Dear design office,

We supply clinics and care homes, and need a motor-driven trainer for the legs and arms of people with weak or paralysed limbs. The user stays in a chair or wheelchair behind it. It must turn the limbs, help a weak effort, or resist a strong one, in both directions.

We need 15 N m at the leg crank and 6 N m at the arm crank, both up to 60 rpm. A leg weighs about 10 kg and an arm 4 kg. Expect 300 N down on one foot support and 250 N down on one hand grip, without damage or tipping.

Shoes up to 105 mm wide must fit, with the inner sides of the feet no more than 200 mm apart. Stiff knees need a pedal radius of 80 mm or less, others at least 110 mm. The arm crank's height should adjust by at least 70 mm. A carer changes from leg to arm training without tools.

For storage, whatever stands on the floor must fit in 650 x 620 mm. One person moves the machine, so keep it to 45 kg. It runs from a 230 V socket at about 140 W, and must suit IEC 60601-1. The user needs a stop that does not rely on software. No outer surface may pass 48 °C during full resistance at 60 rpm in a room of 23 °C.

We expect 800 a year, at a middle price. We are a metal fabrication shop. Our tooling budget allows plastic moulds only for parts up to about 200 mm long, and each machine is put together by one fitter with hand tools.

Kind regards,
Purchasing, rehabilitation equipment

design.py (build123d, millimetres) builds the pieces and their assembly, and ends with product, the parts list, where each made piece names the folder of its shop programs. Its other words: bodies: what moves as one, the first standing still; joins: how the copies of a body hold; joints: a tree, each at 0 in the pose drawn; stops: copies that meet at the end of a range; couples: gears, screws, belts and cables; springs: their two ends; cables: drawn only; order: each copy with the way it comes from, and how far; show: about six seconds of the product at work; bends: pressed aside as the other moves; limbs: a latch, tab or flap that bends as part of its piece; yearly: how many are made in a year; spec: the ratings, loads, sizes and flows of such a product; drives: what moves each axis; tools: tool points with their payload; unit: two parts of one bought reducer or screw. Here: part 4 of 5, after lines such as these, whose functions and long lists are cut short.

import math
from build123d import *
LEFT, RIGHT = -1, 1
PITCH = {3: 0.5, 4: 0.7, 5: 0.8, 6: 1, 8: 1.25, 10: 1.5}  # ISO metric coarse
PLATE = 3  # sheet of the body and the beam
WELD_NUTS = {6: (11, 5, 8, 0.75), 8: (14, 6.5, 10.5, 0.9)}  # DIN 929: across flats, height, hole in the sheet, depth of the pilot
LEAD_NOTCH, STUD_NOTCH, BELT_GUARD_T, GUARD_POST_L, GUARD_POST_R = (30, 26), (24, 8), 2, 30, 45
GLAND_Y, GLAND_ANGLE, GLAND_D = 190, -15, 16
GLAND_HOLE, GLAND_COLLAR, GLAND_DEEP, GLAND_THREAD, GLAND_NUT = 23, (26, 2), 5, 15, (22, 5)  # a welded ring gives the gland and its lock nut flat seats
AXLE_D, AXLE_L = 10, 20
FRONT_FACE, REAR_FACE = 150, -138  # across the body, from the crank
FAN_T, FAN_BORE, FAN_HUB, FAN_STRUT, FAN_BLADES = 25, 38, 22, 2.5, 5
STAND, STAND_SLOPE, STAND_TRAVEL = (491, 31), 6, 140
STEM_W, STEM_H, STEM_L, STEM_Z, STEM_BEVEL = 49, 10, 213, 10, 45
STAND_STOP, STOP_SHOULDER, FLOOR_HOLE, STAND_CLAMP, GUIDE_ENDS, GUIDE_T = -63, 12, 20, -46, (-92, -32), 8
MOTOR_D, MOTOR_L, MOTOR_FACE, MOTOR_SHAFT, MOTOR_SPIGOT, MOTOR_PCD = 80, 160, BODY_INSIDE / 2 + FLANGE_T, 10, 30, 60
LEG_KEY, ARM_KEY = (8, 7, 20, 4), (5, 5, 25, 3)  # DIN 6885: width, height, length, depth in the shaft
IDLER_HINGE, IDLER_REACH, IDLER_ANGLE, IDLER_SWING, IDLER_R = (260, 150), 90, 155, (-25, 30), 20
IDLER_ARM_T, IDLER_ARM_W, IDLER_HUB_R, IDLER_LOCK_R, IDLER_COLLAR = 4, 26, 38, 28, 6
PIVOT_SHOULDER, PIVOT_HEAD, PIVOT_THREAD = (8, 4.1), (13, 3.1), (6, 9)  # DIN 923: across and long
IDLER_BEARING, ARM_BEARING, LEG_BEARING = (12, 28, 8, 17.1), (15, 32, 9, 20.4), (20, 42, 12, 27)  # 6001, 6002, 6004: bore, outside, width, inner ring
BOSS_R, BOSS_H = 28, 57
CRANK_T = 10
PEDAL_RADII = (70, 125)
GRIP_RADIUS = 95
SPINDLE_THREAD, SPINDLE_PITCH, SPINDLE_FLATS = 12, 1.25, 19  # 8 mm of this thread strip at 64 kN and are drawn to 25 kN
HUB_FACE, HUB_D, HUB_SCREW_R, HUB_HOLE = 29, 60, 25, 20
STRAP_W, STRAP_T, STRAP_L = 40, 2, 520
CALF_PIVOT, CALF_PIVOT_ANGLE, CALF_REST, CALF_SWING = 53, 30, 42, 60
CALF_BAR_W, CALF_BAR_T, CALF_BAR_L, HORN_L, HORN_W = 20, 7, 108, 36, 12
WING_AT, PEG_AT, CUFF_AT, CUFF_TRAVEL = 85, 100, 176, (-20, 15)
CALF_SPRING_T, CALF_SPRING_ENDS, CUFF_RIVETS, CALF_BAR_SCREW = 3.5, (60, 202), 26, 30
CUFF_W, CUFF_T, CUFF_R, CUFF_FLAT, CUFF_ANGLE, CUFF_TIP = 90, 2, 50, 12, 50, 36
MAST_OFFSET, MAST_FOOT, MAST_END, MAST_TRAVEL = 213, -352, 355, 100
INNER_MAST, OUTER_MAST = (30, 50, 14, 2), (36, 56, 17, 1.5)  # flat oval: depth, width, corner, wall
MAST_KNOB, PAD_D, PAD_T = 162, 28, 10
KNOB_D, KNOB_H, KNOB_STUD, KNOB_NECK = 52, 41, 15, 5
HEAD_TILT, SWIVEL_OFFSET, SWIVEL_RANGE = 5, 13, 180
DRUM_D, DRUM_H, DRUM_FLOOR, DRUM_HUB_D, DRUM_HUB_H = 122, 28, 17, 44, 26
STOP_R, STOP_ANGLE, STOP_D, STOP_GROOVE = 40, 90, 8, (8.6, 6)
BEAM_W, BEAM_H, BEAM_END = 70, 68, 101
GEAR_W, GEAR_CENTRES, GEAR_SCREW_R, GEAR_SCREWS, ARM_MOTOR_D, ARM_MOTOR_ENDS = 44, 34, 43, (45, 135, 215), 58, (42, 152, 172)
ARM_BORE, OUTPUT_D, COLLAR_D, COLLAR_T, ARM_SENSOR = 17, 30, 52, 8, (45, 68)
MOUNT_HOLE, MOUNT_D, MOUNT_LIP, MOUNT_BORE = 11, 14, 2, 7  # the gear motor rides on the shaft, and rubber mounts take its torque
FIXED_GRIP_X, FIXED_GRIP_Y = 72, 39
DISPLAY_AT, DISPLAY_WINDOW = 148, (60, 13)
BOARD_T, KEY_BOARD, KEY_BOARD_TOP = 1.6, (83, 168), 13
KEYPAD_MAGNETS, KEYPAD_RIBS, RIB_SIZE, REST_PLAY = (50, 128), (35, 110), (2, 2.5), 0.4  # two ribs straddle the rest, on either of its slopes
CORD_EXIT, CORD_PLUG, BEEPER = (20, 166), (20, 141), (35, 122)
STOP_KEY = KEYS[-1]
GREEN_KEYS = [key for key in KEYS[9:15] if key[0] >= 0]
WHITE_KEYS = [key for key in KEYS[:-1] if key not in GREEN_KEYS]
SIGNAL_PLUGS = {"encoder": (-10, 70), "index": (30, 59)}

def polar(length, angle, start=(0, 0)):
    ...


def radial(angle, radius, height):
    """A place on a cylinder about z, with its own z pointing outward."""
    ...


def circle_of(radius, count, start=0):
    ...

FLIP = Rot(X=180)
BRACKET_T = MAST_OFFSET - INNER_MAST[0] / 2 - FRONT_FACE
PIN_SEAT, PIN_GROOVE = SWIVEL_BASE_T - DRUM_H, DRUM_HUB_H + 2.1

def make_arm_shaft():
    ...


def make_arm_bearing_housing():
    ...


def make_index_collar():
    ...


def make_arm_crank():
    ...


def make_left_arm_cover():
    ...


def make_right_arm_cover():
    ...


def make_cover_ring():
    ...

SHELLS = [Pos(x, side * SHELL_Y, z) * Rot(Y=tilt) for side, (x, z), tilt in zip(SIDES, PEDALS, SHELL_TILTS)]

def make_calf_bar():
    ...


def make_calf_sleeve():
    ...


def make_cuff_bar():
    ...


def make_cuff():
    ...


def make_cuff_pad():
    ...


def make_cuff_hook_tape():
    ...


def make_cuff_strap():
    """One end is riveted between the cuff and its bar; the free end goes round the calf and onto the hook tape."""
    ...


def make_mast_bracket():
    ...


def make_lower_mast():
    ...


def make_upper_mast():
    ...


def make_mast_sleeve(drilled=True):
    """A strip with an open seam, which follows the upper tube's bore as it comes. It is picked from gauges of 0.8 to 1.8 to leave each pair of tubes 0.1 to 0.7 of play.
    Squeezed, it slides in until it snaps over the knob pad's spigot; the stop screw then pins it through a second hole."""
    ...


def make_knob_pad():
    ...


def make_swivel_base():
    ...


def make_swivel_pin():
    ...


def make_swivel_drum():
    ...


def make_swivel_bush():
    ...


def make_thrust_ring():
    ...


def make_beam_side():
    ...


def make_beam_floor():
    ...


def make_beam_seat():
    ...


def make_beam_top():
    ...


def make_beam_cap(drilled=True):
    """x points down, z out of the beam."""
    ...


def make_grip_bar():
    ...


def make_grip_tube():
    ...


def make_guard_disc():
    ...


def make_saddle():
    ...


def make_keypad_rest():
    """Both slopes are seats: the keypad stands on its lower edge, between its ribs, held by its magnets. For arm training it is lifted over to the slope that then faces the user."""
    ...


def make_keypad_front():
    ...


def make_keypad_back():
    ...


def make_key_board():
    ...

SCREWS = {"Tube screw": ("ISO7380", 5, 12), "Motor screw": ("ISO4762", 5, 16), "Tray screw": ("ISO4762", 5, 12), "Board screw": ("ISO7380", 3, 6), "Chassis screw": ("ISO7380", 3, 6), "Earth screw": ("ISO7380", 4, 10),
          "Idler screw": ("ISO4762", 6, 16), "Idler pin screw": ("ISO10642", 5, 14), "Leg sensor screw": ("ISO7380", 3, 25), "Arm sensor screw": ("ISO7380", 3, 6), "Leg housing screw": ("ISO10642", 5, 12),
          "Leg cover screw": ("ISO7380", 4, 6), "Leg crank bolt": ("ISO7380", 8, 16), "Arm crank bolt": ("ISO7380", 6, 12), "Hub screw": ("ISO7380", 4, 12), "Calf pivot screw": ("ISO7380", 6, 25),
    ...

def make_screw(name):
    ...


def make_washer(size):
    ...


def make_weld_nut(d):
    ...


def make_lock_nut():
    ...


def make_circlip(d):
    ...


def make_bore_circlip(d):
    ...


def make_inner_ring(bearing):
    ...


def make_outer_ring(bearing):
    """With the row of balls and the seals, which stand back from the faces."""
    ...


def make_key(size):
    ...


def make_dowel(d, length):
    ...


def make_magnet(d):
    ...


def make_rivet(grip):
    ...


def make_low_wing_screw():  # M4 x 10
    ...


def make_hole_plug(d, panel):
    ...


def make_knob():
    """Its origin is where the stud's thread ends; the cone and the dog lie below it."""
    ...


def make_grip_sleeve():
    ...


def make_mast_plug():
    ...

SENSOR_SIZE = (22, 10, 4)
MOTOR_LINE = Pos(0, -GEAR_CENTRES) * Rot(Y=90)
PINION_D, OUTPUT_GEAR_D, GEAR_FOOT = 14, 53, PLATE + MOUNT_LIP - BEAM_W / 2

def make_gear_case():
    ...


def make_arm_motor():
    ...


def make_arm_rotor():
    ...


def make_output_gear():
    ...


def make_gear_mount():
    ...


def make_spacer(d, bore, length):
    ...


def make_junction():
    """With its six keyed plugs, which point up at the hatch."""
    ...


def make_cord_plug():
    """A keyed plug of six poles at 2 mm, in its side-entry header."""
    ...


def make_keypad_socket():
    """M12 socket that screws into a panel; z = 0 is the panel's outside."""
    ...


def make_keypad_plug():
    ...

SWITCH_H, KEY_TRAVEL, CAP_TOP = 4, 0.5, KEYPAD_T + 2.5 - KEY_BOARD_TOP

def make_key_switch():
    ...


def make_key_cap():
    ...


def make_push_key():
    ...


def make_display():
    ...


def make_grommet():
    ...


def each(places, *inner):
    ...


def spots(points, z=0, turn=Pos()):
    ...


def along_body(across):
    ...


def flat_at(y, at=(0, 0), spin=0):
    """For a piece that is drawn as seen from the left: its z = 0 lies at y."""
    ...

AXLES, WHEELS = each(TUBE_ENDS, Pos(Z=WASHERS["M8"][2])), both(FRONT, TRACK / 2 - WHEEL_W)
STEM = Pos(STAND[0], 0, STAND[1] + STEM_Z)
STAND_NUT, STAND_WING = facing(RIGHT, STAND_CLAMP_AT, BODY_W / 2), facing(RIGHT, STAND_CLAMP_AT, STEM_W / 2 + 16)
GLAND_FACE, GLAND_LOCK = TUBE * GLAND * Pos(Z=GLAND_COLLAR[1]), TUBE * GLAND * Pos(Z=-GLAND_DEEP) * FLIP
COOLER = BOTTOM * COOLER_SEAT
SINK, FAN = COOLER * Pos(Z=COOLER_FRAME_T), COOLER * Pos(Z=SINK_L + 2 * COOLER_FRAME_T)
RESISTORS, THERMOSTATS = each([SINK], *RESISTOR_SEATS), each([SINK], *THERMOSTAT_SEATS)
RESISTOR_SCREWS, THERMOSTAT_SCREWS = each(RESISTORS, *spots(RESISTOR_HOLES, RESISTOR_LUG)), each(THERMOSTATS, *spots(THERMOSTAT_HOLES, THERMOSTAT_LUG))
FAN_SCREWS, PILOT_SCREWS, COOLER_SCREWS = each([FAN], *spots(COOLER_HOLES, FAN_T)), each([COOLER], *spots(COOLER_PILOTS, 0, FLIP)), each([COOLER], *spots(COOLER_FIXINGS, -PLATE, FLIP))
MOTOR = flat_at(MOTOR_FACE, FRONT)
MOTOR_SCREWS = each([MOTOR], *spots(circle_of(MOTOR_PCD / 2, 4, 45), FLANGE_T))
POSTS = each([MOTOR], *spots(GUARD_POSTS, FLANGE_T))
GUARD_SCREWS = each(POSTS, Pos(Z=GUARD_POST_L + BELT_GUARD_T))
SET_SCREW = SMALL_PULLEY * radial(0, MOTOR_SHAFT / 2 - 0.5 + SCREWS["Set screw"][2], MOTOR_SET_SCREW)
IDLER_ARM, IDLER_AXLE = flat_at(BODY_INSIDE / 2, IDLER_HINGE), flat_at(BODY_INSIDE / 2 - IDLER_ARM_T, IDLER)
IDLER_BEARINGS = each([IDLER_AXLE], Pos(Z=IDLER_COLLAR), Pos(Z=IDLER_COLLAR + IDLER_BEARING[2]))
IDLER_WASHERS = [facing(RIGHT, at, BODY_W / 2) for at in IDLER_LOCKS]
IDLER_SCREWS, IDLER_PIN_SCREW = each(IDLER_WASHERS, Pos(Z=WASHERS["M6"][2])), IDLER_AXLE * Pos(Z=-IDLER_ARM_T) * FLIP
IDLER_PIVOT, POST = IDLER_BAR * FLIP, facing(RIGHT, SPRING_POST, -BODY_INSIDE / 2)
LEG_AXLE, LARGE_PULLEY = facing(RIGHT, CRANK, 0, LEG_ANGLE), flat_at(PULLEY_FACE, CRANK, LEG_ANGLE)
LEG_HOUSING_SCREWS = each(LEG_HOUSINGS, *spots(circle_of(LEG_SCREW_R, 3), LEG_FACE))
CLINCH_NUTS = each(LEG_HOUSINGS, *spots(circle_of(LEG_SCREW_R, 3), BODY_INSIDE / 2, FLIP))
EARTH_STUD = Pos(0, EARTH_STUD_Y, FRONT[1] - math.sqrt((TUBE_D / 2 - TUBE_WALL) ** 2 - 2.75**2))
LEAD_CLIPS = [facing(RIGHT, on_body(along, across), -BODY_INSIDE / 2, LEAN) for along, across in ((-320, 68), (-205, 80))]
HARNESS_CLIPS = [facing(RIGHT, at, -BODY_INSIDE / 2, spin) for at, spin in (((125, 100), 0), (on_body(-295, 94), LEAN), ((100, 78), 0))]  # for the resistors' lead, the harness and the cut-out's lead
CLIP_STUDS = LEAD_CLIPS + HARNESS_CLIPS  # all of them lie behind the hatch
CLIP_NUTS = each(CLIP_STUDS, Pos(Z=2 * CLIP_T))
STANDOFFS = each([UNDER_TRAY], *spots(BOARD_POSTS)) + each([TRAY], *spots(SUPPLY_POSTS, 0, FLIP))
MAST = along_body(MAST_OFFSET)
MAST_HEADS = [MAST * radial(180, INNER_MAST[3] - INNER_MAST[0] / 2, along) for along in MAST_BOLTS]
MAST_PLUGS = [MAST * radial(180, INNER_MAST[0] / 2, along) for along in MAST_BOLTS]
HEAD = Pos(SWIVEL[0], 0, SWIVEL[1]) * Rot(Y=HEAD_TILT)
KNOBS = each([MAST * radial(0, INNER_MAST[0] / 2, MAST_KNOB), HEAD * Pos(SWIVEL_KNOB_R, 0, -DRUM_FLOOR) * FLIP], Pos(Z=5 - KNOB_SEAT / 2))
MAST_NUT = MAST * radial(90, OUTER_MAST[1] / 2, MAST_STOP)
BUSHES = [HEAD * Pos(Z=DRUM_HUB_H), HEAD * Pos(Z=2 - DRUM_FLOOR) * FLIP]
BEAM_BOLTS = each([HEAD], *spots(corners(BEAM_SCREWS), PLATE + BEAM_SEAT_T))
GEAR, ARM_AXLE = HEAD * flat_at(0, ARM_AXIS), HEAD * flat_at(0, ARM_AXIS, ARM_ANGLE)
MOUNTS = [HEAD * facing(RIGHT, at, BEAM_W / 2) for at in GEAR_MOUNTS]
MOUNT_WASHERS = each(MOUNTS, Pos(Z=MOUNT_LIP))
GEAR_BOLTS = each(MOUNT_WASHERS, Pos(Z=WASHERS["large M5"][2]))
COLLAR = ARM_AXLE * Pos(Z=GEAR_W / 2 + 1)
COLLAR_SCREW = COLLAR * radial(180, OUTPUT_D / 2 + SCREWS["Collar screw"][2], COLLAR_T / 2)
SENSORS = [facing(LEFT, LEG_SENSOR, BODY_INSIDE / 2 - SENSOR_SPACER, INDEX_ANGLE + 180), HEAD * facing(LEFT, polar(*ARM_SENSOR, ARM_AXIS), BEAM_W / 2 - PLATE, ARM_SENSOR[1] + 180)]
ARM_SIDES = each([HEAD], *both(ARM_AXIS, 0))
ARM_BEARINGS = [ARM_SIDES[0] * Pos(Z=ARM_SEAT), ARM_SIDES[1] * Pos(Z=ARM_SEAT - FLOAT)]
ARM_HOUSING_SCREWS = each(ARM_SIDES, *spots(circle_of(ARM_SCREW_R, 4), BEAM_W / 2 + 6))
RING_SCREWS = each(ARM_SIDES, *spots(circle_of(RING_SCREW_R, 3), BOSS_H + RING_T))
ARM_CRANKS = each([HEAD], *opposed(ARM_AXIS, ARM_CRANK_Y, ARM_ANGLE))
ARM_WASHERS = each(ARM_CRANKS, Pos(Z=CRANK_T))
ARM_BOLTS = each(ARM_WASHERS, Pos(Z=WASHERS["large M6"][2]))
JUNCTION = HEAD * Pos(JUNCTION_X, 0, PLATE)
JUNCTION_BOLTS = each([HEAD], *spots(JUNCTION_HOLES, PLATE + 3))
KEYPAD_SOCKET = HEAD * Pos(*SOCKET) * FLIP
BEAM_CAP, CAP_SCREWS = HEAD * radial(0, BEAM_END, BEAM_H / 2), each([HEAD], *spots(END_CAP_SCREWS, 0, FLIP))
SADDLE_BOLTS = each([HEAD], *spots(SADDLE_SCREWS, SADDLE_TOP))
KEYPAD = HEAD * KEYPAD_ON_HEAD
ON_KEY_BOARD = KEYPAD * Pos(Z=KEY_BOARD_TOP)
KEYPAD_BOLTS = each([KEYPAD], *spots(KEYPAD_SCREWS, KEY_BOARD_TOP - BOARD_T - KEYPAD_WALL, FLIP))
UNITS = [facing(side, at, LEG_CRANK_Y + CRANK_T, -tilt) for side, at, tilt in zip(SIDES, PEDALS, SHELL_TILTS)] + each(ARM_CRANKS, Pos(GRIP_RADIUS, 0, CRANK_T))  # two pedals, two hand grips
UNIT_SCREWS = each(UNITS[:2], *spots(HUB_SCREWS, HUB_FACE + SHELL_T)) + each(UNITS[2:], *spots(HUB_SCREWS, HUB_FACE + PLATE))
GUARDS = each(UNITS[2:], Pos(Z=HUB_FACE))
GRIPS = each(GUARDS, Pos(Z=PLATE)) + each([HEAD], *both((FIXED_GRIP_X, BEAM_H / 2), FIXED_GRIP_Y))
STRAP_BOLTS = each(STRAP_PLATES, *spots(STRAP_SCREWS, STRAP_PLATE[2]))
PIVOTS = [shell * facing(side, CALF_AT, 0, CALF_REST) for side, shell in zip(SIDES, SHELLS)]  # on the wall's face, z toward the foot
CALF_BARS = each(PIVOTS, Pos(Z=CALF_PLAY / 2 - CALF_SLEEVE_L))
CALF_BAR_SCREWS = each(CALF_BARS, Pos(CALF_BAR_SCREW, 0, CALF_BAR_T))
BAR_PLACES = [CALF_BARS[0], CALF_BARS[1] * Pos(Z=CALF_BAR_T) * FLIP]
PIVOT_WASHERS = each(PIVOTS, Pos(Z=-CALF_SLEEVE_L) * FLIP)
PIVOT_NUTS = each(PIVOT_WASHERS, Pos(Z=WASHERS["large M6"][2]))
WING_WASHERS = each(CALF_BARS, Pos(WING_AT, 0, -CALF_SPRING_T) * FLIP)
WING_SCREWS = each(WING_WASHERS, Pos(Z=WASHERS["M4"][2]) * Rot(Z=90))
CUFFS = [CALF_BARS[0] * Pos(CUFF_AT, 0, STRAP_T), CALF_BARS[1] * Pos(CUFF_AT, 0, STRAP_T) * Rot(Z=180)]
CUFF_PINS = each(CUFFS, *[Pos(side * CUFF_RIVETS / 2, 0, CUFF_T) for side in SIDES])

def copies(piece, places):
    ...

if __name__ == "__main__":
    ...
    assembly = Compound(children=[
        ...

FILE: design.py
        *copies(make_calf_sleeve(), each(PIVOTS, FLIP)),  # Calf sleeve
        *copies(make_washer("large M6"), PIVOT_WASHERS),  # Calf washer
        *copies(make_lock_nut(), PIVOT_NUTS),  # Calf nut
        *copies(make_calf_bar(), BAR_PLACES),  # Calf bar
        *copies(make_screw("Calf bar screw"), CALF_BAR_SCREWS),  # Calf bar screw
        *copies(make_dowel(4, 10), each(CALF_BARS, Pos(PEG_AT, 0, CALF_BAR_T) * FLIP)),  # Calf peg
        *copies(make_washer("M4"), WING_WASHERS),  # Wing washer
        *copies(make_low_wing_screw(), WING_SCREWS),  # Wing screw
        *copies(make_cuff_bar(), each(CALF_BARS, Pos(Z=-CALF_SPRING_T))),  # Cuff bar

        *copies(make_cuff(), CUFFS),  # Cuff
        *copies(make_rivet(CUFF_T + STRAP_T + CALF_SPRING_T), CUFF_PINS),  # Cuff rivet
        *copies(make_cuff_pad(), CUFFS),  # Cuff pad
        *copies(make_cuff_hook_tape(), CUFFS),  # Cuff hook tape
        *copies(make_cuff_strap(), CUFFS),  # Cuff strap

        along_body(FRONT_FACE + BRACKET_T / 2) * make_mast_bracket(),  # Mast bracket-1
        MAST * make_lower_mast(),  # Lower mast-1
        *copies(make_screw("Mast bolt"), MAST_HEADS),  # Mast bolt
        *copies(make_hole_plug(16, INNER_MAST[3]), MAST_PLUGS),  # Hole plug
        MAST * Pos(Z=MAST_FOOT) * FLIP * make_mast_plug(),  # Mast plug-1
        MAST * make_upper_mast(),  # Upper mast-1
        MAST * make_mast_sleeve(),  # Mast sleeve-1
        MAST * radial(0, OUTER_MAST[0] / 2, MAST_KNOB) * make_knob_pad(),  # Knob pad-1
        MAST_NUT * make_weld_nut(6),  # Mast nut-1
        MAST_NUT * Pos(Z=WELD_NUTS[6][1]) * make_screw("Mast stop screw"),  # Mast stop screw-1
        *copies(make_knob(), KNOBS),  # Knob
        HEAD * Pos(Z=-DRUM_H) * make_swivel_base(),  # Swivel base-1
        HEAD * make_swivel_pin(),  # Swivel pin-1
        HEAD * Pos(*polar(STOP_R, STOP_ANGLE), -DRUM_H) * make_dowel(STOP_D, 16),  # Stop pin-1
        HEAD * Pos(Z=PIN_SEAT) * make_thrust_ring(),  # Thrust ring-1
        HEAD * make_swivel_drum(),  # Swivel drum-1
        *copies(make_swivel_bush(), BUSHES),  # Swivel bush
        HEAD * Pos(Z=PIN_GROOVE) * make_circlip(30),  # Swivel circlip-1

        HEAD * make_beam_floor(),  # Beam floor-1
        HEAD * Pos(Z=PLATE) * make_beam_seat(),  # Beam seat-1
        *copies(make_beam_side(), [HEAD * flat_at(PLATE - BEAM_W / 2), HEAD * flat_at(BEAM_W / 2)]),  # Beam side
        HEAD * Pos(Z=BEAM_H) * make_beam_top(),  # Beam top-1
        HEAD * flat_at(0, (FIXED_GRIP_X, BEAM_H / 2)) * make_grip_bar(),  # Grip bar-1
        *copies(make_screw("Beam screw"), BEAM_BOLTS),  # Beam screw
        BEAM_CAP * make_beam_cap(),  # Beam cap-1
        *copies(make_screw("Cap screw"), CAP_SCREWS),  # Cap screw
        JUNCTION * make_junction(),  # Junction block-1
        *copies(make_screw("Junction screw"), JUNCTION_BOLTS),  # Junction screw
        KEYPAD_SOCKET * make_keypad_socket(),  # Keypad socket-1
        KEYPAD_SOCKET * make_keypad_plug(),  # Keypad plug-1
        GEAR * make_gear_case(),  # Gear case-1
        GEAR * MOTOR_LINE * make_arm_motor(),  # Arm motor-1
        GEAR * MOTOR_LINE * make_arm_rotor(),  # Arm rotor-1
        ARM_AXLE * make_output_gear(),  # Output gear-1
        *copies(make_gear_mount(), MOUNTS),  # Gear mount
        *copies(make_spacer(MOUNT_BORE, 5.3, PLATE + 2 * MOUNT_LIP), each(MOUNT_WASHERS, FLIP)),  # Mount sleeve
        *copies(make_washer("large M5"), MOUNT_WASHERS),  # Mount washer
        *copies(make_screw("Gear screw"), GEAR_BOLTS),  # Gear screw
        COLLAR * make_index_collar(),  # Index collar-1
        COLLAR * radial(0, COLLAR_D / 2 - 3, COLLAR_T / 2) * make_magnet(4),  # Arm index magnet-1
        COLLAR_SCREW * make_screw("Collar screw"),  # Collar screw-1
        ARM_AXLE * make_arm_shaft(),  # Arm shaft-1
        ARM_AXLE * radial(0, ARM_BORE / 2 - ARM_KEY[3], 0) * make_key(ARM_KEY),  # Arm key-1
        *copies(make_arm_bearing_housing(), ARM_SIDES),  # Arm bearing housing
        *copies(make_inner_ring(ARM_BEARING), ARM_BEARINGS),  # Arm bearing inner ring
        *copies(make_outer_ring(ARM_BEARING), ARM_BEARINGS),  # Arm bearing outer ring
        ARM_BEARINGS[0] * FLIP * make_bore_circlip(ARM_BEARING[1]),  # Arm housing circlip-1
        *copies(make_circlip(ARM_BEARING[0]), each(ARM_BEARINGS, Pos(Z=ARM_BEARING[2]))),  # Arm shaft circlip
        *copies(make_screw("Arm housing screw"), ARM_HOUSING_SCREWS),  # Arm housing screw
        ARM_SIDES[0] * make_left_arm_cover(),  # Left arm cover-1
        ARM_SIDES[1] * make_right_arm_cover(),  # Right arm cover-1
        *copies(make_cover_ring(), each(ARM_SIDES, Pos(Z=BOSS_H))),  # Cover ring
        *copies(make_screw("Ring screw"), RING_SCREWS),  # Ring screw
        *copies(make_arm_crank(), ARM_CRANKS),  # Arm crank
        *copies(make_washer("large M6"), ARM_WASHERS),  # Arm crank washer
        *copies(make_screw("Arm crank bolt"), ARM_BOLTS),  # Arm crank bolt
        *copies(make_guard_disc(), GUARDS),  # Guard disc
        *copies(make_grip_tube(), GRIPS[:2]),  # Grip tube
        *copies(make_grip_sleeve(), GRIPS),  # Grip sleeve

        HEAD * make_saddle(),  # Saddle-1
        HEAD * make_keypad_rest(),  # Keypad rest-1
        *copies(make_screw("Saddle screw"), SADDLE_BOLTS),  # Saddle screw
        KEYPAD * make_keypad_back(),  # Keypad back-1
        KEYPAD * make_keypad_front(),  # Keypad front-1
        ON_KEY_BOARD * Pos(Z=-BOARD_T) * make_key_board(),  # Key board-1
        *copies(make_push_key(), each([ON_KEY_BOARD], *spots(WHITE_KEYS))),  # White key
        *copies(make_push_key(), each([ON_KEY_BOARD], *spots(GREEN_KEYS))),  # Green key
        ON_KEY_BOARD * Pos(*STOP_KEY) * make_key_switch(),  # Stop switch-1
        ON_KEY_BOARD * Pos(*STOP_KEY) * make_key_cap(),  # Stop key-1
        ON_KEY_BOARD * Pos(Y=DISPLAY_AT) * make_display(),  # Display-1
        ON_KEY_BOARD * Pos(*CORD_PLUG, -BOARD_T) * make_cord_plug(),  # Cord plug-1
        *copies(make_screw("Keypad screw"), KEYPAD_BOLTS),  # Keypad screw
        *copies(make_magnet(15), [KEYPAD * Pos(Y=y) for y in KEYPAD_MAGNETS]),  # Keypad magnet
        KEYPAD * Pos(*CORD_EXIT) * FLIP * make_grommet(),  # Grommet-1
    ])


def point(place, *local):
    return [round(v, 3) for v in (place * Pos(*local)).position] if local else [round(v, 3) for v in place.position]


def way(place, x=0, y=0, z=1):
    return [round(v, 5) for v in (place * Pos(x, y, z)).position - place.position]


def named(name, *numbers):
    return [f"{name}-{n}" for n in numbers]


def ones(*names):
    return [f"{name}-1" for name in names]


def bought(name, finish, grams=None, material=None, **more):
    return {"bought": name, "finish": finish, **({"grams": grams} if grams else {}), **({"material": material} if material else {}), **more}


def thread(male, d, start, end, pitch=None):
    return {"male": male, "d": d, "pitch": pitch or PITCH[d], "from": list(start), "to": list(end)}


STEEL, STRONG, SHEET, BAR, SHAFT, ALUMINIUM, BENDABLE, ACETAL = "mild steel S235", "structural steel S355", "steel DC01", "free-cutting steel 11SMnPb30", "steel C45", "aluminium 6061-T6", "aluminium 5052-H32", "acetal (POM)"
WHITE, BLUE, BLACK, GREY, SOFT_BLACK = "#f2efe8 paint", "#1565b8 paint", "#1c1d20 paint", "#d6d5d0 plastic", "#2b2c30 rubber"
MADE = [
    (STEEL, WHITE, ["Front tube", "Left side plate", "Right side plate", "Front wall", "Rear wall", "Bottom wall", "Motor flange", "Stand guide", "Stand tube", "Knob pad", "Swivel base", "Beam side", "Beam top", "Grip bar", "Saddle", "Keypad rest"]),
    (STRONG, WHITE, ["Stand stem", "Lower mast", "Upper mast", "Swivel pin", "Beam floor", "Beam seat"]),
    (STRONG, BLACK, ["Leg crank", "Arm crank", "Calf bar"]),
    ("spring steel", BLACK, ["Cuff bar"]),
    (STEEL, BLACK, ["Guard disc", "Grip tube", "Cover ring", "Strap plate"]),
    (STEEL, "zinc steel", ["Idler arm", "Idler bar", "Tray"]),
    (SHEET, BLUE, ["Leg cover", "Left arm cover", "Right arm cover"]),
    (BAR, "blackened steel", ["Motor pulley", "Idler pin"]),
    (SHAFT, "blackened steel", ["Leg shaft", "Arm shaft"]),
    ("alloy steel 42CrMo4", "blackened steel", ["Spindle"]),
    (ALUMINIUM, "aluminium", ["Wheel carrier", "Idler roller", "Leg bearing housing", "Arm bearing housing", "Index collar"]),
    (ALUMINIUM, BLACK, ["Spindle housing", "Mast bracket"]),
    (ALUMINIUM, WHITE, ["Swivel drum"]),
    ("aluminium A356", "aluminium", ["Crank pulley"]),
    (BENDABLE, BLUE, ["Left shell wall", "Right shell wall", "Sole", "Cuff"]),
    ("brass C360", "brass", ["Calf sleeve"]),
    (ACETAL, "white plastic", ["Mast sleeve", "Swivel bush", "Thrust ring", "Belt guard"]),
    ("rubber", "#f2efe8 rubber", ["Foot cap"]),
    ("foam", "#3a3a3e rubber", ["Left wall liner", "Right wall liner", "Sole liner", "Cuff pad"]),
    ("fabric", "#1d2126 fabric", ["Open foot strap", "Closed foot strap", "Cuff strap", "Hook patch", "Cuff hook tape"]),
    ("ABS", GREY, ["Keypad front", "Keypad back"]),
    ("ABS", "#26272b plastic", ["Beam cap"]),
    ("FR4", "green plastic", ["Main board", "Key board"]),
    (STEEL, WHITE, ["Gland seat", "Spring post", "Hatch cover"]),
    ("aluminium 6063-T6", "aluminium", ["Heat sink"]),
    ("phenolic laminate", "#6b4a2b plastic", ["Cooler frame"]),
]
pieces = {name: {"folder": name.lower().replace(" ", "_"), "material": material, "finish": finish} for material, finish, names in MADE for name in names}
pieces["Mast sleeve"]["flexible"] = True
pieces["Spindle"]["threads"] = [thread(True, SPINDLE_THREAD, (0, 0, -CRANK_T), (0, 0, -2), SPINDLE_PITCH)]
pieces["Leg crank"]["threads"] = [thread(False, SPINDLE_THREAD, (r, 0, 0), (r, 0, CRANK_T), SPINDLE_PITCH) for r in PEDAL_RADII]
pieces["Arm crank"]["threads"] = [thread(False, SPINDLE_THREAD, (GRIP_RADIUS, 0, 0), (GRIP_RADIUS, 0, CRANK_T), SPINDLE_PITCH)]
pieces |= {name: {"bought": f"{standard} {'' if standard == 'TAPPING' else 'M'}{d}x{length}"} for name, (standard, d, length) in SCREWS.items()}

LEG_MOTOR = "permanent-magnet DC motor 24 V 100 W, 1.3 N m at 730 rpm, with encoder"
ARM_MOTOR = "DC motor 24 V 45 W with encoder and helical-bevel gearbox 20 to 1, can be driven back, hollow output 17, 6 N m"
FAN_UNIT = "axial fan 40 x 40 x 25 with closed corners, 24 V 2.4 W, 19 m3/h, 100 Pa"
MAINS_FILTER = "medical mains filter 230 V 2 A with two fuses T 1.6 A and a latching, keyed inlet plug of 2 poles"
WELD_STUD = bought("weld stud M4 x 12, ISO 13918 PT, steel 4.8, copper plated", "copper plated steel", 1, STEEL, threads=[thread(True, 4, (0, 0, 2), (0, 0, 12))])
WHEEL = "transport wheel 135 x 30, polyamide centre, rubber tyre, plain bore 10"
KEY = "tactile key switch 6 x 6 with round cap 9, 1.6 N"
BREAK_KEY = "key switch 10 x 10 with a normally closed and a normally open contact, 24 V 50 mA, red round cap 9, 3.5 N"
HUB_BEARING = "double-row angular contact ball bearing 3203-2RS, 17 x 40 x 17.5, static rating 8.8 kN"
pieces |= {name: {"bought": code} for code, names in {
    "ISO7089 M4": ["Wing washer"], "ISO7089 M6": ["Idler washer"], "ISO7089 M8": ["Axle washer"], "ISO7040 M6": ["Calf nut"], "ISO4032 M4": ["Earth nut"], "CLINCH M5": ["Clinch nut"],
    "RIVET 4x7.5": ["Cuff rivet", "Patch rivet"], "STANDOFF M3x8": ["Standoff"], "MAGNET 6x3": ["Leg index magnet"], "MAGNET 4x3": ["Arm index magnet"], "MAGNET 15x3": ["Keypad magnet"],
    "BEARING 6001": ["Small bearing inner ring", "Small bearing outer ring"], "BEARING 6002": ["Arm bearing inner ring", "Arm bearing outer ring"], "BEARING 6004": ["Leg bearing inner ring", "Leg bearing outer ring"],
}.items() for name in names}
pieces |= {
    "Leg crank washer": bought("large or penny washer ISO7093 M8, 24 x 2, zinc steel", "blackened steel", 6),
    "Arm crank washer": bought("large or penny washer ISO7093 M6, 18 x 1.6, zinc steel", "blackened steel", 3),
    "Calf washer": bought("large or penny washer ISO7093 M6, 18 x 1.6, zinc steel", "blackened steel", 3),
    "Mount washer": bought("large or penny washer ISO7093 M5, 15 x 1.2, zinc steel", "zinc steel", 1.5),
    "Stand washer": bought("small washer ISO7092 M10, 18 x 1.6, 300 HV, zinc steel", "zinc steel", 2),
    "Spindle bearing inner ring": bought(HUB_BEARING, "steel", 30, "bearing steel 100Cr6"),
    "Spindle bearing outer ring": bought(HUB_BEARING, "steel", 66, "bearing steel 100Cr6"),
    "Stand nut": bought("hexagon weld nut M8, DIN 929, steel", "steel", 6, STEEL, threads=[thread(False, 8, (0, 0, -WELD_NUTS[8][3]), (0, 0, WELD_NUTS[8][1]))]),
    "Mast nut": bought("hexagon weld nut M6, DIN 929, steel", "steel", 3, STEEL, threads=[thread(False, 6, (0, 0, -WELD_NUTS[6][3]), (0, 0, WELD_NUTS[6][1]))]),
    "Guard post": bought("male-female hexagon standoff M4 x 30 + 6, 7 across flats, brass", "brass", 10, "brass", threads=[thread(True, 4, (0, 0, 0), (0, 0, -6)), thread(False, 4, (0, 0, GUARD_POST_L), (0, 0, GUARD_POST_L - 9))]),
    "Sensor spacer": bought("aluminium round spacer M3 x 18, plain, outside 6", "aluminium", 1, "aluminium"),
    "Mount sleeve": bought("steel spacer sleeve 5.3 x 7 x 7, plain", "zinc steel", 0.9, "steel"),
    "Gear mount": bought("push-in rubber grommet for an 11 mm hole, bore 7, flange 14, 3 mm panel", "black rubber", 0.7, "rubber"),
    "Motor pin": bought("grooved pin 4 x 10, ISO 8745, steel", "steel", 1),
    "Idler pivot": bought("slotted pan head screw with shoulder M6 x 4 x 9, DIN 923, steel 5.8", "zinc steel", 6, "steel", threads=[thread(True, PIVOT_THREAD[0], (0, 0, 0), (0, 0, -PIVOT_THREAD[1]))]),
    "Earth washer": bought("serrated lock washer M4, DIN 6798 A", "zinc steel", 0.2),
    "Earth stud": WELD_STUD,
    "Clip stud": WELD_STUD,
    "Clip nut": bought("serrated flange nut M4, class 8, zinc plated", "zinc steel", 1.2, "steel", threads=[thread(False, 4, (0, 0, 0), (0, 0, 4.6))]),
    "Calf peg": bought("grooved pin 4 x 10, ISO 8740, steel", "steel", 1),
    "Stop pin": bought("grooved pin 8 x 16, ISO 8740, steel", "steel", 6),
    "Lead clip": bought("nylon P-clip for a cable of 3, 12 wide, hole 6", "black plastic", 0.6, "PA6"),
    "Harness clip": bought("nylon P-clip for a cable of 6, 12 wide, hole 6", "black plastic", 0.8, "PA6"),
    "Cable bush": bought("slit rubber strain relief bush for a 16 mm hole, cord 6, 8 long", "black rubber", 1.6, "rubber"),
    "Hub shim": bought("shim ring 28 x 40 x 1.5, steel, DIN 988", "steel", 7.5),
    "Small circlip": bought("shaft circlip DIN 471 12 x 1, groove 11.5 x 1.1", "blackened steel", 0.5, "spring steel"),
    "Arm shaft circlip": bought("shaft circlip DIN 471 15 x 1, groove 14.3 x 1.1", "blackened steel", 0.7, "spring steel"),
    "Spindle circlip": bought("shaft circlip DIN 471 17 x 1, groove 16.2 x 1.1", "blackened steel", 0.8, "spring steel"),
    "Leg shaft circlip": bought("shaft circlip DIN 471 20 x 1.2, groove 19 x 1.3", "blackened steel", 1.3, "spring steel"),
    "Arm housing circlip": bought("bore circlip DIN 472 32 x 1.2, groove 33.7 x 1.3", "blackened steel", 2.2, "spring steel"),
    "Leg housing circlip": bought("bore circlip DIN 472 42 x 1.75, groove 44.5 x 1.85", "blackened steel", 5.4, "spring steel"),
    "Pulley circlip": bought("shaft circlip DIN 471 25 x 1.2, groove 23.9 x 1.3", "blackened steel", 1.9, "spring steel"),
    "Swivel circlip": bought("shaft circlip DIN 471 30 x 1.5, groove 28.6 x 1.6", "blackened steel", 3.3, "spring steel"),
    "Leg key": bought("parallel key DIN6885 A 8 x 7 x 20, steel C45", "steel", 8),
    "Arm key": bought("parallel key DIN6885 A 5 x 5 x 25, steel C45", "steel", 5),
    "Axle screw": bought("shoulder screw 10 x 20, M8, ISO 7379, 12.9", "zinc steel", 27, "alloy steel 12.9", threads=[thread(True, 8, (0, 0, -2.8), (0, 0, -13))]),
    "Stand screw": bought("shoulder screw 10 x 12, M8, ISO 7379, 12.9", "zinc steel", 22, "alloy steel 12.9", threads=[thread(True, 8, (0, 0, -2.8), (0, 0, -13))]),
    "Stand clamp screw": bought("wing screw M8 x 16, DIN 316, zinc steel", "blackened steel", 26, "steel", threads=[thread(True, 8, (0, 0, -16), (0, 0, 0))]),
    "Wing screw": bought("wing screw M4 x 10 with a low T head 26 x 5.5, black zinc", "blackened steel", 6, "steel", threads=[thread(True, 4, (0, 0, -10), (0, 0, 0))]),
    "Knob": bought("mushroom knob 52 with stud M10 x 15, 10.9, and a cone point with a dog", "black plastic", 75, "steel and phenolic", threads=[thread(True, 10, (0, 0, 0), (0, 0, KNOB_STUD))]),
    "Hole plug": bought("snap-in hole plug for a 16 mm hole in a 2 mm wall, nylon, head 20", "white plastic", 1, "pa66"),
    "Floor plug": bought("snap-in hole plug for a 20 mm hole in a 3 mm wall, nylon, head 24", "white plastic", 1.5, "pa66"),
    "Mast plug": bought("tube end plug for oval tube 50 x 30 x 2", "black plastic", 6, "LDPE"),
    "Grip sleeve": bought("handle grip 32 x 123 for tube 25, closed end", SOFT_BLACK, 48, "rubber"),
    "Wheel centre": bought(WHEEL, "#1c1d20 plastic", 130, "PA6"),
    "Tyre": bought(WHEEL, "#45474b rubber", 150, "rubber"),
    "Belt": bought("ribbed belt 6 PJ 1422", "black rubber", 65, "rubber"),
    "Idler spring": bought("extension spring with eyes, wire 1.8, outside 18, 48 coils, free length 117, fitted 246, 0.52 N/mm, 78 N", "steel", 51, "spring steel"),
    "Leg motor": bought(LEG_MOTOR, "black paint", 2300, "steel", threads=[thread(False, 5, (*at, 0), (*at, -12)) for at in circle_of(MOTOR_PCD / 2, 4, 45)]),
    "Leg rotor": bought(LEG_MOTOR, "steel", 1300, "steel"),
    "Gear case": bought(ARM_MOTOR, "aluminium", 420, "aluminium", threads=[thread(False, 5, (*polar(GEAR_SCREW_R, a), GEAR_FOOT), (*polar(GEAR_SCREW_R, a), GEAR_FOOT + 12)) for a in GEAR_SCREWS]),
    "Arm motor": bought(ARM_MOTOR, "zinc steel", 750, "steel"),
    "Arm rotor": bought(ARM_MOTOR, "steel", 420, "steel"),
    "Output gear": bought(ARM_MOTOR, "steel", 300, "steel"),
    "Index sensor": bought("Hall sensor 5 V in a flat case 22 x 10 x 4, with a brass M3 insert and a lead", "black plastic", 3, "PA6", threads=[thread(False, 3, (0, 0, 0), (0, 0, -SENSOR_SIZE[2]))]),
    "Power supply": bought("medical power supply 230 V to 24 V, 6.3 A, 150 W, with cover, 102 x 51 x 28", "aluminium", 190, "aluminium"),
    "Mains filter": bought(MAINS_FILTER, "tin", 70, "steel"),
    "Filter plug": bought(MAINS_FILTER, "white plastic", 2, "PA6"),
    "Brake resistor": bought("thick-film power resistor 10 ohm 100 W on an insulated base, SOT-227, 38 x 25 x 12", "black plastic", 30, "copper and epoxy"),
    "Stop thermostat": bought("snap disc thermostat KSD301 with bracket, 110 C, normally closed, 10 A", "aluminium", 6, "phenolic and steel"),
    "Thermal cut-out": bought("snap disc thermal cut-out KSD301 with bracket, 130 C, normally closed, 10 A", "aluminium", 6, "phenolic and steel"),
    "Fan frame": bought(FAN_UNIT, "black plastic", 32, "PBT-GF30"),
    "Fan rotor": bought(FAN_UNIT, "black plastic", 18, "PBT-GF30"),
    "Earth terminal": bought("uninsulated earth ring lug for M4, 1 mm2", "tin", 0.6, "copper, tinned"),
    "Cable gland": bought("angled cable gland M16 x 1.5, long thread 15, 90 degrees, with strain relief for a cord of 6.5", "black plastic", 13, "PA6", threads=[thread(True, GLAND_D, (0, 0, 0), (0, 0, -GLAND_THREAD), 1.5)]),
    "Gland nut": bought("lock nut M16 x 1.5 for a cable gland, 22 across flats, nylon", "black plastic", 1.3, "PA6", threads=[thread(False, GLAND_D, (0, 0, 0), (0, 0, GLAND_NUT[1]), 1.5)]),
    "Mains plug": bought("moulded earthed mains plug 230 V 10 A, straight, on a cord 3 x 1 mm2", "black plastic", 45, "PVC"),
    "Supply plug": bought("JST VH plug and keyed header, 2 poles, 10 A", "white plastic", 1.5, "PA6"),
    "Power plug": bought("Micro-Fit 3.0 plug and keyed header, 2 poles, 8.5 A", "black plastic", 1.5, "PA6"),
    "Cut-out plug": bought("Mini-Fit Jr. plug and keyed header, 2 poles, 9 A", "white plastic", 2.5, "PA6"),
    "Signal plug": bought("Micro-Fit 3.0 plug and keyed header, 4 poles", "black plastic", 2, "PA6"),
    "Harness plug": bought("Micro-Fit 3.0 plug and keyed header, 12 poles, 5.5 A", "black plastic", 5, "PA6"),
    "Resistor plug": bought("Micro-Fit 3.0 plug and keyed header, 8 poles, 5.5 A", "black plastic", 4, "PA6"),
    "Cord plug": bought("JST PH plug and keyed side-entry header, 6 poles, 2 A", "white plastic", 1, "PA6"),
    "Junction block": bought("distribution block with six keyed Micro-Fit 3.0 plugs, 5.5 A", "grey plastic", 40, "PA6"),
    "Keypad socket": bought("circular connector M12 A, 8 pins, panel socket with M12 x 1 thread, 30 V, 2 A", "nickel", 14, "brass", threads=[thread(True, 12, (0, 0, 0), (0, 0, -8), 1), thread(True, 12, (0, 0, 2), (0, 0, 9), 1)]),
    "Keypad plug": bought("moulded cable plug M12 A, 8 pins, angled, 30 V, 2 A, with coupling nut, on a coiled cord", "black plastic", 16, "brass and TPU", threads=[thread(False, 12, (0, 0, 2.5), (0, 0, 9), 1)]),
    "White key": bought(KEY, "white plastic", 1, "ABS"),
    "Green key": bought(KEY, "#1f8a62 plastic", 1, "ABS"),
    "Stop switch": bought(BREAK_KEY, "black plastic", 1, "PA6"),
    "Stop key": bought(BREAK_KEY, "#c0281e plastic", 0.6, "ABS"),
    "Display": bought("character LCD module 16 x 2, 5 V, I2C, 68 x 23", "#47524a plastic", 18, "glass"),
    "Grommet": bought("rubber strain relief grommet for an 8 mm hole, cord 4, 2.5 mm panel", "black rubber", 0.6, "rubber"),
}
for name in ("Hub screw", "Ring screw", "Arm crank bolt", "Leg crank bolt", "Calf pivot screw", "Patch rivet", "Strap screw"):
    pieces[name]["finish"] = "blackened steel"



def unit_turning(k):
    return [f"Spindle housing-{k}", f"Spindle bearing outer ring-{k}", f"Hub shim-{k}", *named("Hub screw", *range(4 * k - 3, 4 * k + 1))]


def unit_fixed(*units):
    return [f"{name}-{k}" for k in units for name in ("Spindle", "Spindle circlip", "Spindle bearing inner ring")]


def pairs(*names):
    return [copy for name in names for copy in named(name, 1, 2)]


def all_of(name, places):
    return named(name, *range(1, len(places) + 1))


HANDS = ((1, "left"), (2, "right"))
FOOT_STRAPS = {1: "Open foot strap-1", 2: "Closed foot strap-1"}
KEY_COPIES = all_of("White key", WHITE_KEYS) + all_of("Green key", GREEN_KEYS)
BOARD_PLUGS = ones("Supply plug", "Power plug", "Cut-out plug") + all_of("Signal plug", SIGNAL_PLUGS) + ones("Harness plug", "Resistor plug")
bodies = {
    "frame": ["Front tube-1"],
    "stand": ones("Stand tube", "Stand stem") + pairs("Foot cap"),
    "stand clamp": ["Stand clamp screw-1"],
    "leg crank": ones("Leg shaft", "Leg key", "Crank pulley", "Leg index magnet", "Pulley circlip") + pairs("Leg bearing inner ring", "Leg shaft circlip", "Leg crank", "Leg crank washer", "Leg crank bolt") + unit_fixed(1, 2),
    "leg rotor": ones("Leg rotor", "Motor pulley", "Set screw"),
    "idler arm": ones("Idler arm", "Idler pin", "Idler pin screw", "Small circlip") + pairs("Small bearing inner ring"),
    "idler": ["Idler roller-1", *pairs("Small bearing outer ring")],
    "mast": ones("Upper mast", "Mast sleeve", "Knob pad", "Mast nut", "Mast stop screw", "Swivel base", "Swivel pin", "Stop pin", "Thrust ring", "Swivel circlip"),
    "mast knob": ["Knob-1"],
    "swivel knob": ["Knob-2"],
    "head": (ones("Swivel drum", "Beam floor", "Beam seat", "Beam top", "Grip bar", "Beam cap", "Junction block", "Keypad socket", "Keypad plug", "Gear case", "Arm motor", "Left arm cover", "Right arm cover", "Saddle", "Keypad rest",
                  "Keypad back", "Keypad front", "Key board", "Stop switch", "Display", "Cord plug", "Grommet", "Arm sensor screw", "Arm housing circlip")
             + pairs("Beam side", "Swivel bush", "Cap screw", "Junction screw", "Arm bearing housing", "Arm bearing outer ring", "Cover ring", "Saddle screw", "Keypad magnet") + ["Index sensor-2", *named("Grip sleeve", 3, 4), *KEY_COPIES]
             + [copy for name in ("Gear mount", "Mount sleeve", "Mount washer", "Gear screw") for copy in all_of(name, MOUNTS)]
             + all_of("Beam screw", BEAM_BOLTS) + all_of("Arm housing screw", ARM_HOUSING_SCREWS) + all_of("Ring screw", RING_SCREWS) + all_of("Keypad screw", KEYPAD_BOLTS)),
    "arm crank": ones("Arm shaft", "Arm key", "Output gear", "Index collar", "Collar screw", "Arm index magnet") + pairs("Arm bearing inner ring", "Arm shaft circlip", "Arm crank", "Arm crank washer", "Arm crank bolt") + unit_fixed(3, 4),
    "arm rotor": ["Arm rotor-1"],
    "stop key": ["Stop key-1"],
    "fan": ["Fan rotor-1"],
}
for k, hand in HANDS:
    own = lambda *names: [f"{name}-{k}" for name in names]
    bodies |= {
        f"{hand} wheel": own("Wheel centre", "Tyre"),
        f"{hand} shell": unit_turning(k) + ones(f"{hand.title()} shell wall", f"{hand.title()} wall liner") + [FOOT_STRAPS[k]]
                         + own("Sole", "Sole liner", "Hook patch", "Strap plate", "Calf pivot screw", "Calf sleeve", "Calf washer", "Calf nut") + named("Patch rivet", 2 * k - 1, 2 * k) + named("Strap screw", 2 * k - 1, 2 * k),
        f"{hand} calf guide": own("Calf bar", "Calf bar screw", "Calf peg", "Wing washer", "Wing screw"),
        f"{hand} cuff": own("Cuff bar", "Cuff", "Cuff pad", "Cuff hook tape", "Cuff strap") + named("Cuff rivet", 2 * k - 1, 2 * k),
        f"{hand} grip": unit_turning(k + 2) + own("Guard disc", "Grip tube", "Grip sleeve"),
    }


def joined(kind, *chains):
    """The first copy of each chain is joined to all the others."""
    return [[other, first, kind] for first, *others in chains for other in others]


# The free ends of all straps close by hook and loop
BODY_WALLS, SIDE_PLATES = ones("Front tube", "Front wall", "Rear wall", "Bottom wall", "Stand guide"), ones("Left side plate", "Right side plate")
joins = (joined("weld", *[[plate, *BODY_WALLS] for plate in SIDE_PLATES], ones("Front tube", "Front wall", "Motor flange", "Earth stud", "Gland seat"), ones("Right side plate", "Stand nut"),
                ones("Left side plate", "Spring post") + all_of("Clip stud", CLIP_STUDS), ones("Swivel base", "Swivel pin"), ones("Stand tube", "Stand stem"),
                ones("Upper mast", "Knob pad", "Mast nut", "Swivel base"), *[[side, *ones("Beam floor", "Beam seat", "Beam top", "Grip bar")] for side in pairs("Beam side")], ones("Beam floor", "Beam seat"), ones("Saddle", "Keypad rest"),
                ["Left shell wall-1", "Sole-1"], ["Right shell wall-1", "Sole-2"], ["Guard disc-1", "Grip tube-1"], ["Guard disc-2", "Grip tube-2"])
         + joined("press", ["Stand tube-1", *pairs("Foot cap")], ["Tray-1", *all_of("Standoff", STANDOFFS)], ones("Front wall", "Cable bush"), *[[SIDE_PLATES[k - 1], *named("Clinch nut", *range(3 * k - 2, 3 * k + 1))] for k, _ in HANDS],
                  ["Idler roller-1", *pairs("Small bearing outer ring")], ones("Motor flange", "Motor pin"), ones("Lower mast", "Mast plug"),
                  ones("Swivel base", "Stop pin"), ["Swivel drum-1", *pairs("Swivel bush")], ["Grip bar-1", *named("Grip sleeve", 3, 4)],
                  *[[f"Grip tube-{k}", f"Grip sleeve-{k}"] for k, _ in HANDS], *[[f"Calf bar-{k}", f"Calf peg-{k}"] for k, _ in HANDS],
                  *[[f"Spindle-{k}", f"Spindle bearing inner ring-{k}"] for k in range(1, 5)], *[[f"{drive} shaft-1", *pairs(f"{drive} bearing inner ring", f"{drive} crank")] for drive in ("Leg", "Arm")])
         + joined("snap", ["Lower mast-1", *pairs("Hole plug")], ones("Bottom wall", "Floor plug"), ones("Keypad back", "Grommet"), ones("Knob pad", "Mast sleeve"), ["Beam side-2", *all_of("Gear mount", MOUNTS)],
                  ones("Leg shaft", "Pulley circlip"), ones("Swivel pin", "Swivel circlip"), ones("Idler pin", "Small circlip"), *[[f"Spindle-{k}", f"Spindle circlip-{k}"] for k in range(1, 5)],
                  *[[f"{drive} shaft-1", *pairs(f"{drive} shaft circlip")] for drive in ("Leg", "Arm")], *[ones(f"{drive} bearing housing", f"{drive} housing circlip") for drive in ("Leg", "Arm")])
         + joined("glue", ones("Crank pulley", "Leg index magnet"), ones("Index collar", "Arm index magnet"), ["Keypad back-1", *pairs("Keypad magnet")],
                  *[chain for k, hand in HANDS for chain in (ones(f"{hand.title()} shell wall", f"{hand.title()} wall liner"), [f"Sole-{k}", f"Sole liner-{k}"], [f"Cuff-{k}", f"Cuff pad-{k}", f"Cuff hook tape-{k}"])])
         + joined("stake", *[[f"{holder}-{k}", *named(rivet, 2 * k - 1, 2 * k)] for holder, rivet in (("Hook patch", "Patch rivet"), ("Cuff", "Cuff rivet")) for k, _ in HANDS])
         + joined("solder", ["Main board-1", *BOARD_PLUGS], ones("Key board", "Stop switch", "Display", "Cord plug") + KEY_COPIES)
         + joined("magnet", ["Keypad rest-1", *pairs("Keypad magnet")]))


def joint(name, kind, on, place, axis=None, **more):
    return {"name": name, "type": kind, "on": on, "moves": name, "at": point(place), "axis": axis or way(place), **more}


LEFTWARD, KNOB_FREE, KNOB_OUT, STRAP_FOLDED = [0, -1, 0], 3.5 * 360, 9 * 360, 150
joints = [
    joint("leg crank", "hinge", "frame", LEG_AXLE, LEFTWARD),
    joint("leg rotor", "hinge", "frame", MOTOR),
    joint("idler arm", "hinge", "frame", IDLER_ARM * Pos(Z=IDLER_ARM_T / 2), range=list(IDLER_SWING), holds_by=ones("Idler bar", "Idler arm")),
    joint("idler", "hinge", "idler arm", IDLER_BEARINGS[1]),
    joint("stand clamp", "screw", "frame", STAND_NUT, range=[0, KNOB_OUT], pitch=PITCH[8], comes_out=True),
    joint("stand", "slide", "frame", STEM * Pos(STAND_STOP, 0, STEM_H / 2), [1, 0, 0], range=[0, STAND_TRAVEL], holds_by=ones("Stand clamp screw", "Stand stem"), after={"strap end": STRAP_FOLDED, "stand clamp": 360}),
    joint("mast knob", "screw", "mast", KNOBS[0], range=[0, KNOB_OUT], pitch=PITCH[10], comes_out=True),
    joint("mast", "slide", "frame", MAST * Pos(Z=MAST_KNOB), range=[0, MAST_TRAVEL], after={"mast knob": KNOB_FREE}, holds_by=["Knob-1", "Lower mast-1"]),
    joint("swivel knob", "screw", "mast", KNOBS[1], range=[0, KNOB_OUT], pitch=PITCH[10], comes_out=True),
    joint("head", "hinge", "mast", HEAD, range=[0, SWIVEL_RANGE], after={"swivel knob": KNOB_FREE}, holds_by=["Knob-2", "Swivel drum-1"]),
    joint("arm crank", "hinge", "head", ARM_AXLE),
    joint("arm rotor", "hinge", "head", GEAR * MOTOR_LINE),
    joint("fan", "hinge", "frame", FAN * Pos(Z=FAN_T / 2)),
    joint("stop key", "slide", "head", ON_KEY_BOARD * Pos(*STOP_KEY, SWITCH_H) * FLIP, range=[0, KEY_TRAVEL]),
]
stops = [{"joint": "stand", "at": at, "between": ones("Stand screw", "Stand stem")} for at in (0, STAND_TRAVEL)]
stops += [{"joint": "idler arm", "at": at, "between": ones("Idler screw", "Idler arm")} for at in IDLER_SWING]
stops += [{"joint": "mast", "at": at, "between": ones("Mast stop screw", "Lower mast")} for at in (0, MAST_TRAVEL)]
stops += [{"joint": "head", "at": at, "between": ones("Stop pin", "Swivel drum")} for at in (0, SWIVEL_RANGE)]

for k, hand in HANDS:
    joints += [
        joint(f"{hand} wheel", "hinge", "frame", AXLES[k - 1] * Pos(Z=AXLE_L / 2), LEFTWARD),
        joint(f"{hand} shell", "hinge", "leg crank", UNITS[k - 1] * Pos(Z=HUB_FACE / 2), LEFTWARD, holds_by="load", after={"strap end": STRAP_FOLDED, "leg crank": 180 * (k - 1)}),
        joint(f"{hand} calf guide", "hinge", f"{hand} shell", CALF_BARS[k - 1], LEFTWARD, range=[0, CALF_SWING], holds_by="load"),
        joint(f"{hand} cuff", "slide", f"{hand} calf guide", CALF_BARS[k - 1] * Pos(X=WING_AT), way(CALF_BARS[k - 1], 1, 0, 0), range=list(CUFF_TRAVEL), holds_by=[f"Wing washer-{k}", f"Cuff bar-{k}"]),
        joint(f"{hand} grip", "hinge", "arm crank", UNITS[k + 1] * Pos(Z=HUB_FACE / 2), LEFTWARD),
    ]
    stops += [{"joint": f"{hand} calf guide", "at": at, "between": [f"Calf bar-{k}", f"Spindle housing-{k}"]} for at in (0, CALF_SWING)]
    stops += [{"joint": f"{hand} cuff", "at": at, "between": [f"Cuff bar-{k}", f"{end}-{k}"]} for at, end in zip(CUFF_TRAVEL, ("Calf peg", "Wing screw"))]


def put(copy_names, direction, travel=40):
    return {"put": copy_names if isinstance(copy_names, list) else [copy_names], "from": way(direction) if isinstance(direction, Location) else direction, "travel": travel}


def fit(name, places, numbers=None, travel=30):
    """Copies that each come in along their own axis."""
    return [put(f"{name}-{n}", places[n - 1], travel) for n in numbers or range(1, len(places) + 1)]


def group(name, steps, direction, travel):
    return [{"group": name, "steps": steps}, put(f"@{name}", direction, travel)]


def first(*copy_names):
    return {"put": list(copy_names)}


def bearing(size, k, direction):
    return put([f"{size} bearing inner ring-{k}", f"{size} bearing outer ring-{k}"], direction)


def crank_bearings(drive):
    """Each housing is fitted with its bearing on the bench, the left one with a circlip too, and then pressed on by the inner ring."""
    circlips = {1: [put(f"{drive} housing circlip-1", RIGHTWARD)], 2: []}
    return [step for k, hand in HANDS for step in (
        *group(f"{hand} {drive.lower()} bearing", [first(f"{drive} bearing housing-{k}"), bearing(drive, k, OUTWARD[3 - k]), *circlips[k]], OUTWARD[k], 50), put(f"{drive} shaft circlip-{k}", OUTWARD[k]))]


def spindle_unit(k, carried, travel):
    """A whole pedal or grip is built on the bench, and then screwed into its crank by the spindle's flats."""
    unit = UNITS[k - 1]
    hub = [first(f"Spindle housing-{k}"), bearing("Spindle", k, unit), put(f"Spindle-{k}", unit * FLIP), put(f"Spindle circlip-{k}", unit), put(f"Hub shim-{k}", unit)]
    return group(f"spindle unit {k}", [*hub, *carried], unit, travel)


def hub_screws(k):
    return fit("Hub screw", UNIT_SCREWS, range(4 * k - 3, 4 * k + 1), 15)


def hand_grip(k, hand):
    return spindle_unit(k + 2, [*group(f"{hand} grip", [first(f"Guard disc-{k}"), put(f"Grip tube-{k}", OUTWARD[k])], OUTWARD[k], 30), *hub_screws(k + 2), put(f"Grip sleeve-{k}", OUTWARD[k], 130)], 30)


def foot_shell(k, hand):
    out, back, above, wall = PIVOTS[k - 1], PIVOTS[k - 1] * FLIP, SHELLS[k - 1], f"{hand.title()} shell wall-1"
    cuff = [first(f"Cuff-{k}"), put(f"Cuff hook tape-{k}", back), {"put": [f"Cuff strap-{k}"], "in_place": "wound"}, put(f"Cuff bar-{k}", back), *fit("Cuff rivet", CUFF_PINS, (2 * k - 1, 2 * k)), put(f"Cuff pad-{k}", out, 60)]
    guide = [*cuff, put(f"Calf bar-{k}", out, 70), put(f"Calf bar screw-{k}", out), put(f"Calf peg-{k}", back), put(f"Wing washer-{k}", back), put(f"Wing screw-{k}", back)]
    shell = [first(wall), put(f"Sole-{k}", above * FLIP), put(f"Hook patch-{k}", out), put(named("Patch rivet", 2 * k - 1, 2 * k), out), put(f"Calf pivot screw-{k}", out), put(f"Calf sleeve-{k}", back),
             *group(f"{hand} calf guide", guide, back, 25), put(f"Calf washer-{k}", back), put(f"Calf nut-{k}", back)]
    strap = [{"put": [FOOT_STRAPS[k]], "in_place": "threaded"}, put(f"Strap plate-{k}", back), *fit("Strap screw", STRAP_BOLTS, (2 * k - 1, 2 * k))]
    return spindle_unit(k, [*group(f"{hand} shell", shell, out, 40), *hub_screws(k), put(f"{hand.title()} wall liner-1", above, 170), put(f"Sole liner-{k}", above, 170), *strap], 30)


RIGHTWARD, UPWARD, DOWNWARD, UP_BODY, ACROSS_BODY = [0, 1, 0], [0, 0, 1], [0, 0, -1], way(MAST), way(MAST, -1, 0, 0)
OUTWARD = {1: LEFTWARD, 2: RIGHTWARD}
FORWARD = way(HEAD, -1, 0, 0)


def down_the_body(copy, side, travel):
    """It comes down between the side plates, and then onto the plate of that side."""
    return {"put": [copy], "path": [[0, -5 * side, 0], [travel * v for v in UP_BODY]]}


def clinch_nuts(k):
    """They are pressed into the flat plate."""
    return fit("Clinch nut", CLINCH_NUTS, range(3 * k - 2, 3 * k + 1), 10)


order = [
    first("Front tube-1"), put("Earth stud-1", EARTH_STUD, 20), *group("motor flange", [first("Motor flange-1"), put("Motor pin-1", RIGHTWARD)], RIGHTWARD, 240),
    *group("right side", [first("Right side plate-1"), put("Stand nut-1", RIGHTWARD), *clinch_nuts(2)], RIGHTWARD, 250), put("Front wall-1", UP_BODY), put("Bottom wall-1", LEFTWARD, 280), put("Stand guide-1", LEFTWARD), put("Rear wall-1", LEFTWARD),
    *group("left side", [first("Left side plate-1"), put("Spring post-1", POST), *fit("Clip stud", CLIP_STUDS), *clinch_nuts(1)], LEFTWARD, 250), put("Gland seat-1", GLAND_FACE, 20),
    # The frame is welded, bored for the crank's bearings and coated here.
    # The cooler is built and wired on the bench, with heat paste under resistors and thermostats. It goes in by the hatch, and its two pilot heads drop into the bottom wall.
    {"group": "cooler", "steps": [first("Heat sink-1"), put("Cooler frame-1", COOLER * FLIP), *fit("Cooler pilot screw", PILOT_SCREWS), *fit("Brake resistor", RESISTORS), *fit("Resistor screw", RESISTOR_SCREWS),
                                  put("Thermal cut-out-1", THERMOSTATS[0]), put("Stop thermostat-1", THERMOSTATS[1]), *fit("Thermostat screw", THERMOSTAT_SCREWS),
                                  put("Cooler frame-2", COOLER), put(ones("Fan frame", "Fan rotor"), COOLER), *fit("Fan screw", FAN_SCREWS, travel=45)]},
    {"put": ["@cooler"], "path": [[40 * v for v in way(COOLER)], [0, 6, 0], [-62, 0, 0], [0, 70, 0]]}, *fit("Cooler screw", COOLER_SCREWS, travel=20),
    # The clips go round their leads outside the body, and onto their studs through the hatch.
    *fit("Lead clip", LEAD_CLIPS, travel=70), *[{"put": [clip], "path": [[0, 20, 0], [12, 0, 0], [0, 50, 0]]} for clip in all_of("Harness clip", HARNESS_CLIPS)], *fit("Clip nut", CLIP_NUTS, travel=70),
    # The idler goes in without its spring, guided through the hatch, and the head of its pivot finds the hole in the side plate.
    {"group": "idler", "steps": [first("Idler arm-1"), put("Idler pin-1", IDLER_AXLE), put("Idler pin screw-1", IDLER_PIN_SCREW),
                                 *group("roller", [first("Idler roller-1"), bearing("Small", 1, IDLER_AXLE), bearing("Small", 2, IDLER_AXLE)], IDLER_AXLE, 45), put("Small circlip-1", IDLER_AXLE),
                                 put("Idler bar-1", IDLER_AXLE), put("Idler pivot-1", IDLER_PIVOT)]},
    {"put": ["@idler"], "path": [[0, -3.5, 0], [70 * v for v in UP_BODY], [0, -2, 0], [330 * v for v in UP_BODY]]}, *fit("Idler washer", IDLER_WASHERS), *fit("Idler screw", IDLER_SCREWS),
    put("Leg sensor screw-1", SENSORS[0]), {"put": ["Sensor spacer-1"], "path": [[0, 23, 0], [250 * v for v in UP_BODY]]}, down_the_body("Index sensor-1", LEFT, 250),
    *group("leg motor", [first("Leg motor-1", "Leg rotor-1"), put("Motor pulley-1", MOTOR), put("Set screw-1", SET_SCREW)], RIGHTWARD, 270), *fit("Motor screw", MOTOR_SCREWS, travel=300),
    # The endless belt goes on before the shaft, with the unsprung idler at its slack end.
    # A new belt is fed over the shaft's end through the opening of the left bearing housing.
    *group("pulley", [first("Crank pulley-1"), put("Leg index magnet-1", LEFTWARD)], UP_BODY, 250), {"put": ["Belt-1"], "in_place": "wound"},
    *group("leg shaft", [first("Leg shaft-1"), put("Leg key-1", way(LEG_AXLE, 1, 0, 0))], RIGHTWARD, 100), put("Pulley circlip-1", LEFTWARD, 60), *crank_bearings("Leg"), *fit("Leg housing screw", LEG_HOUSING_SCREWS),
    # The spring is hung on its post from above, and drawn onto the idler's pin with a hook through the hatch. It sets the tension, and the lock screws are then drawn tight.
    put("Idler spring-1", UP_BODY, 320),
    *fit("Guard post", POSTS, travel=290), put("Belt guard-1", LEFTWARD, 260), *fit("Guard screw", GUARD_SCREWS, travel=260),
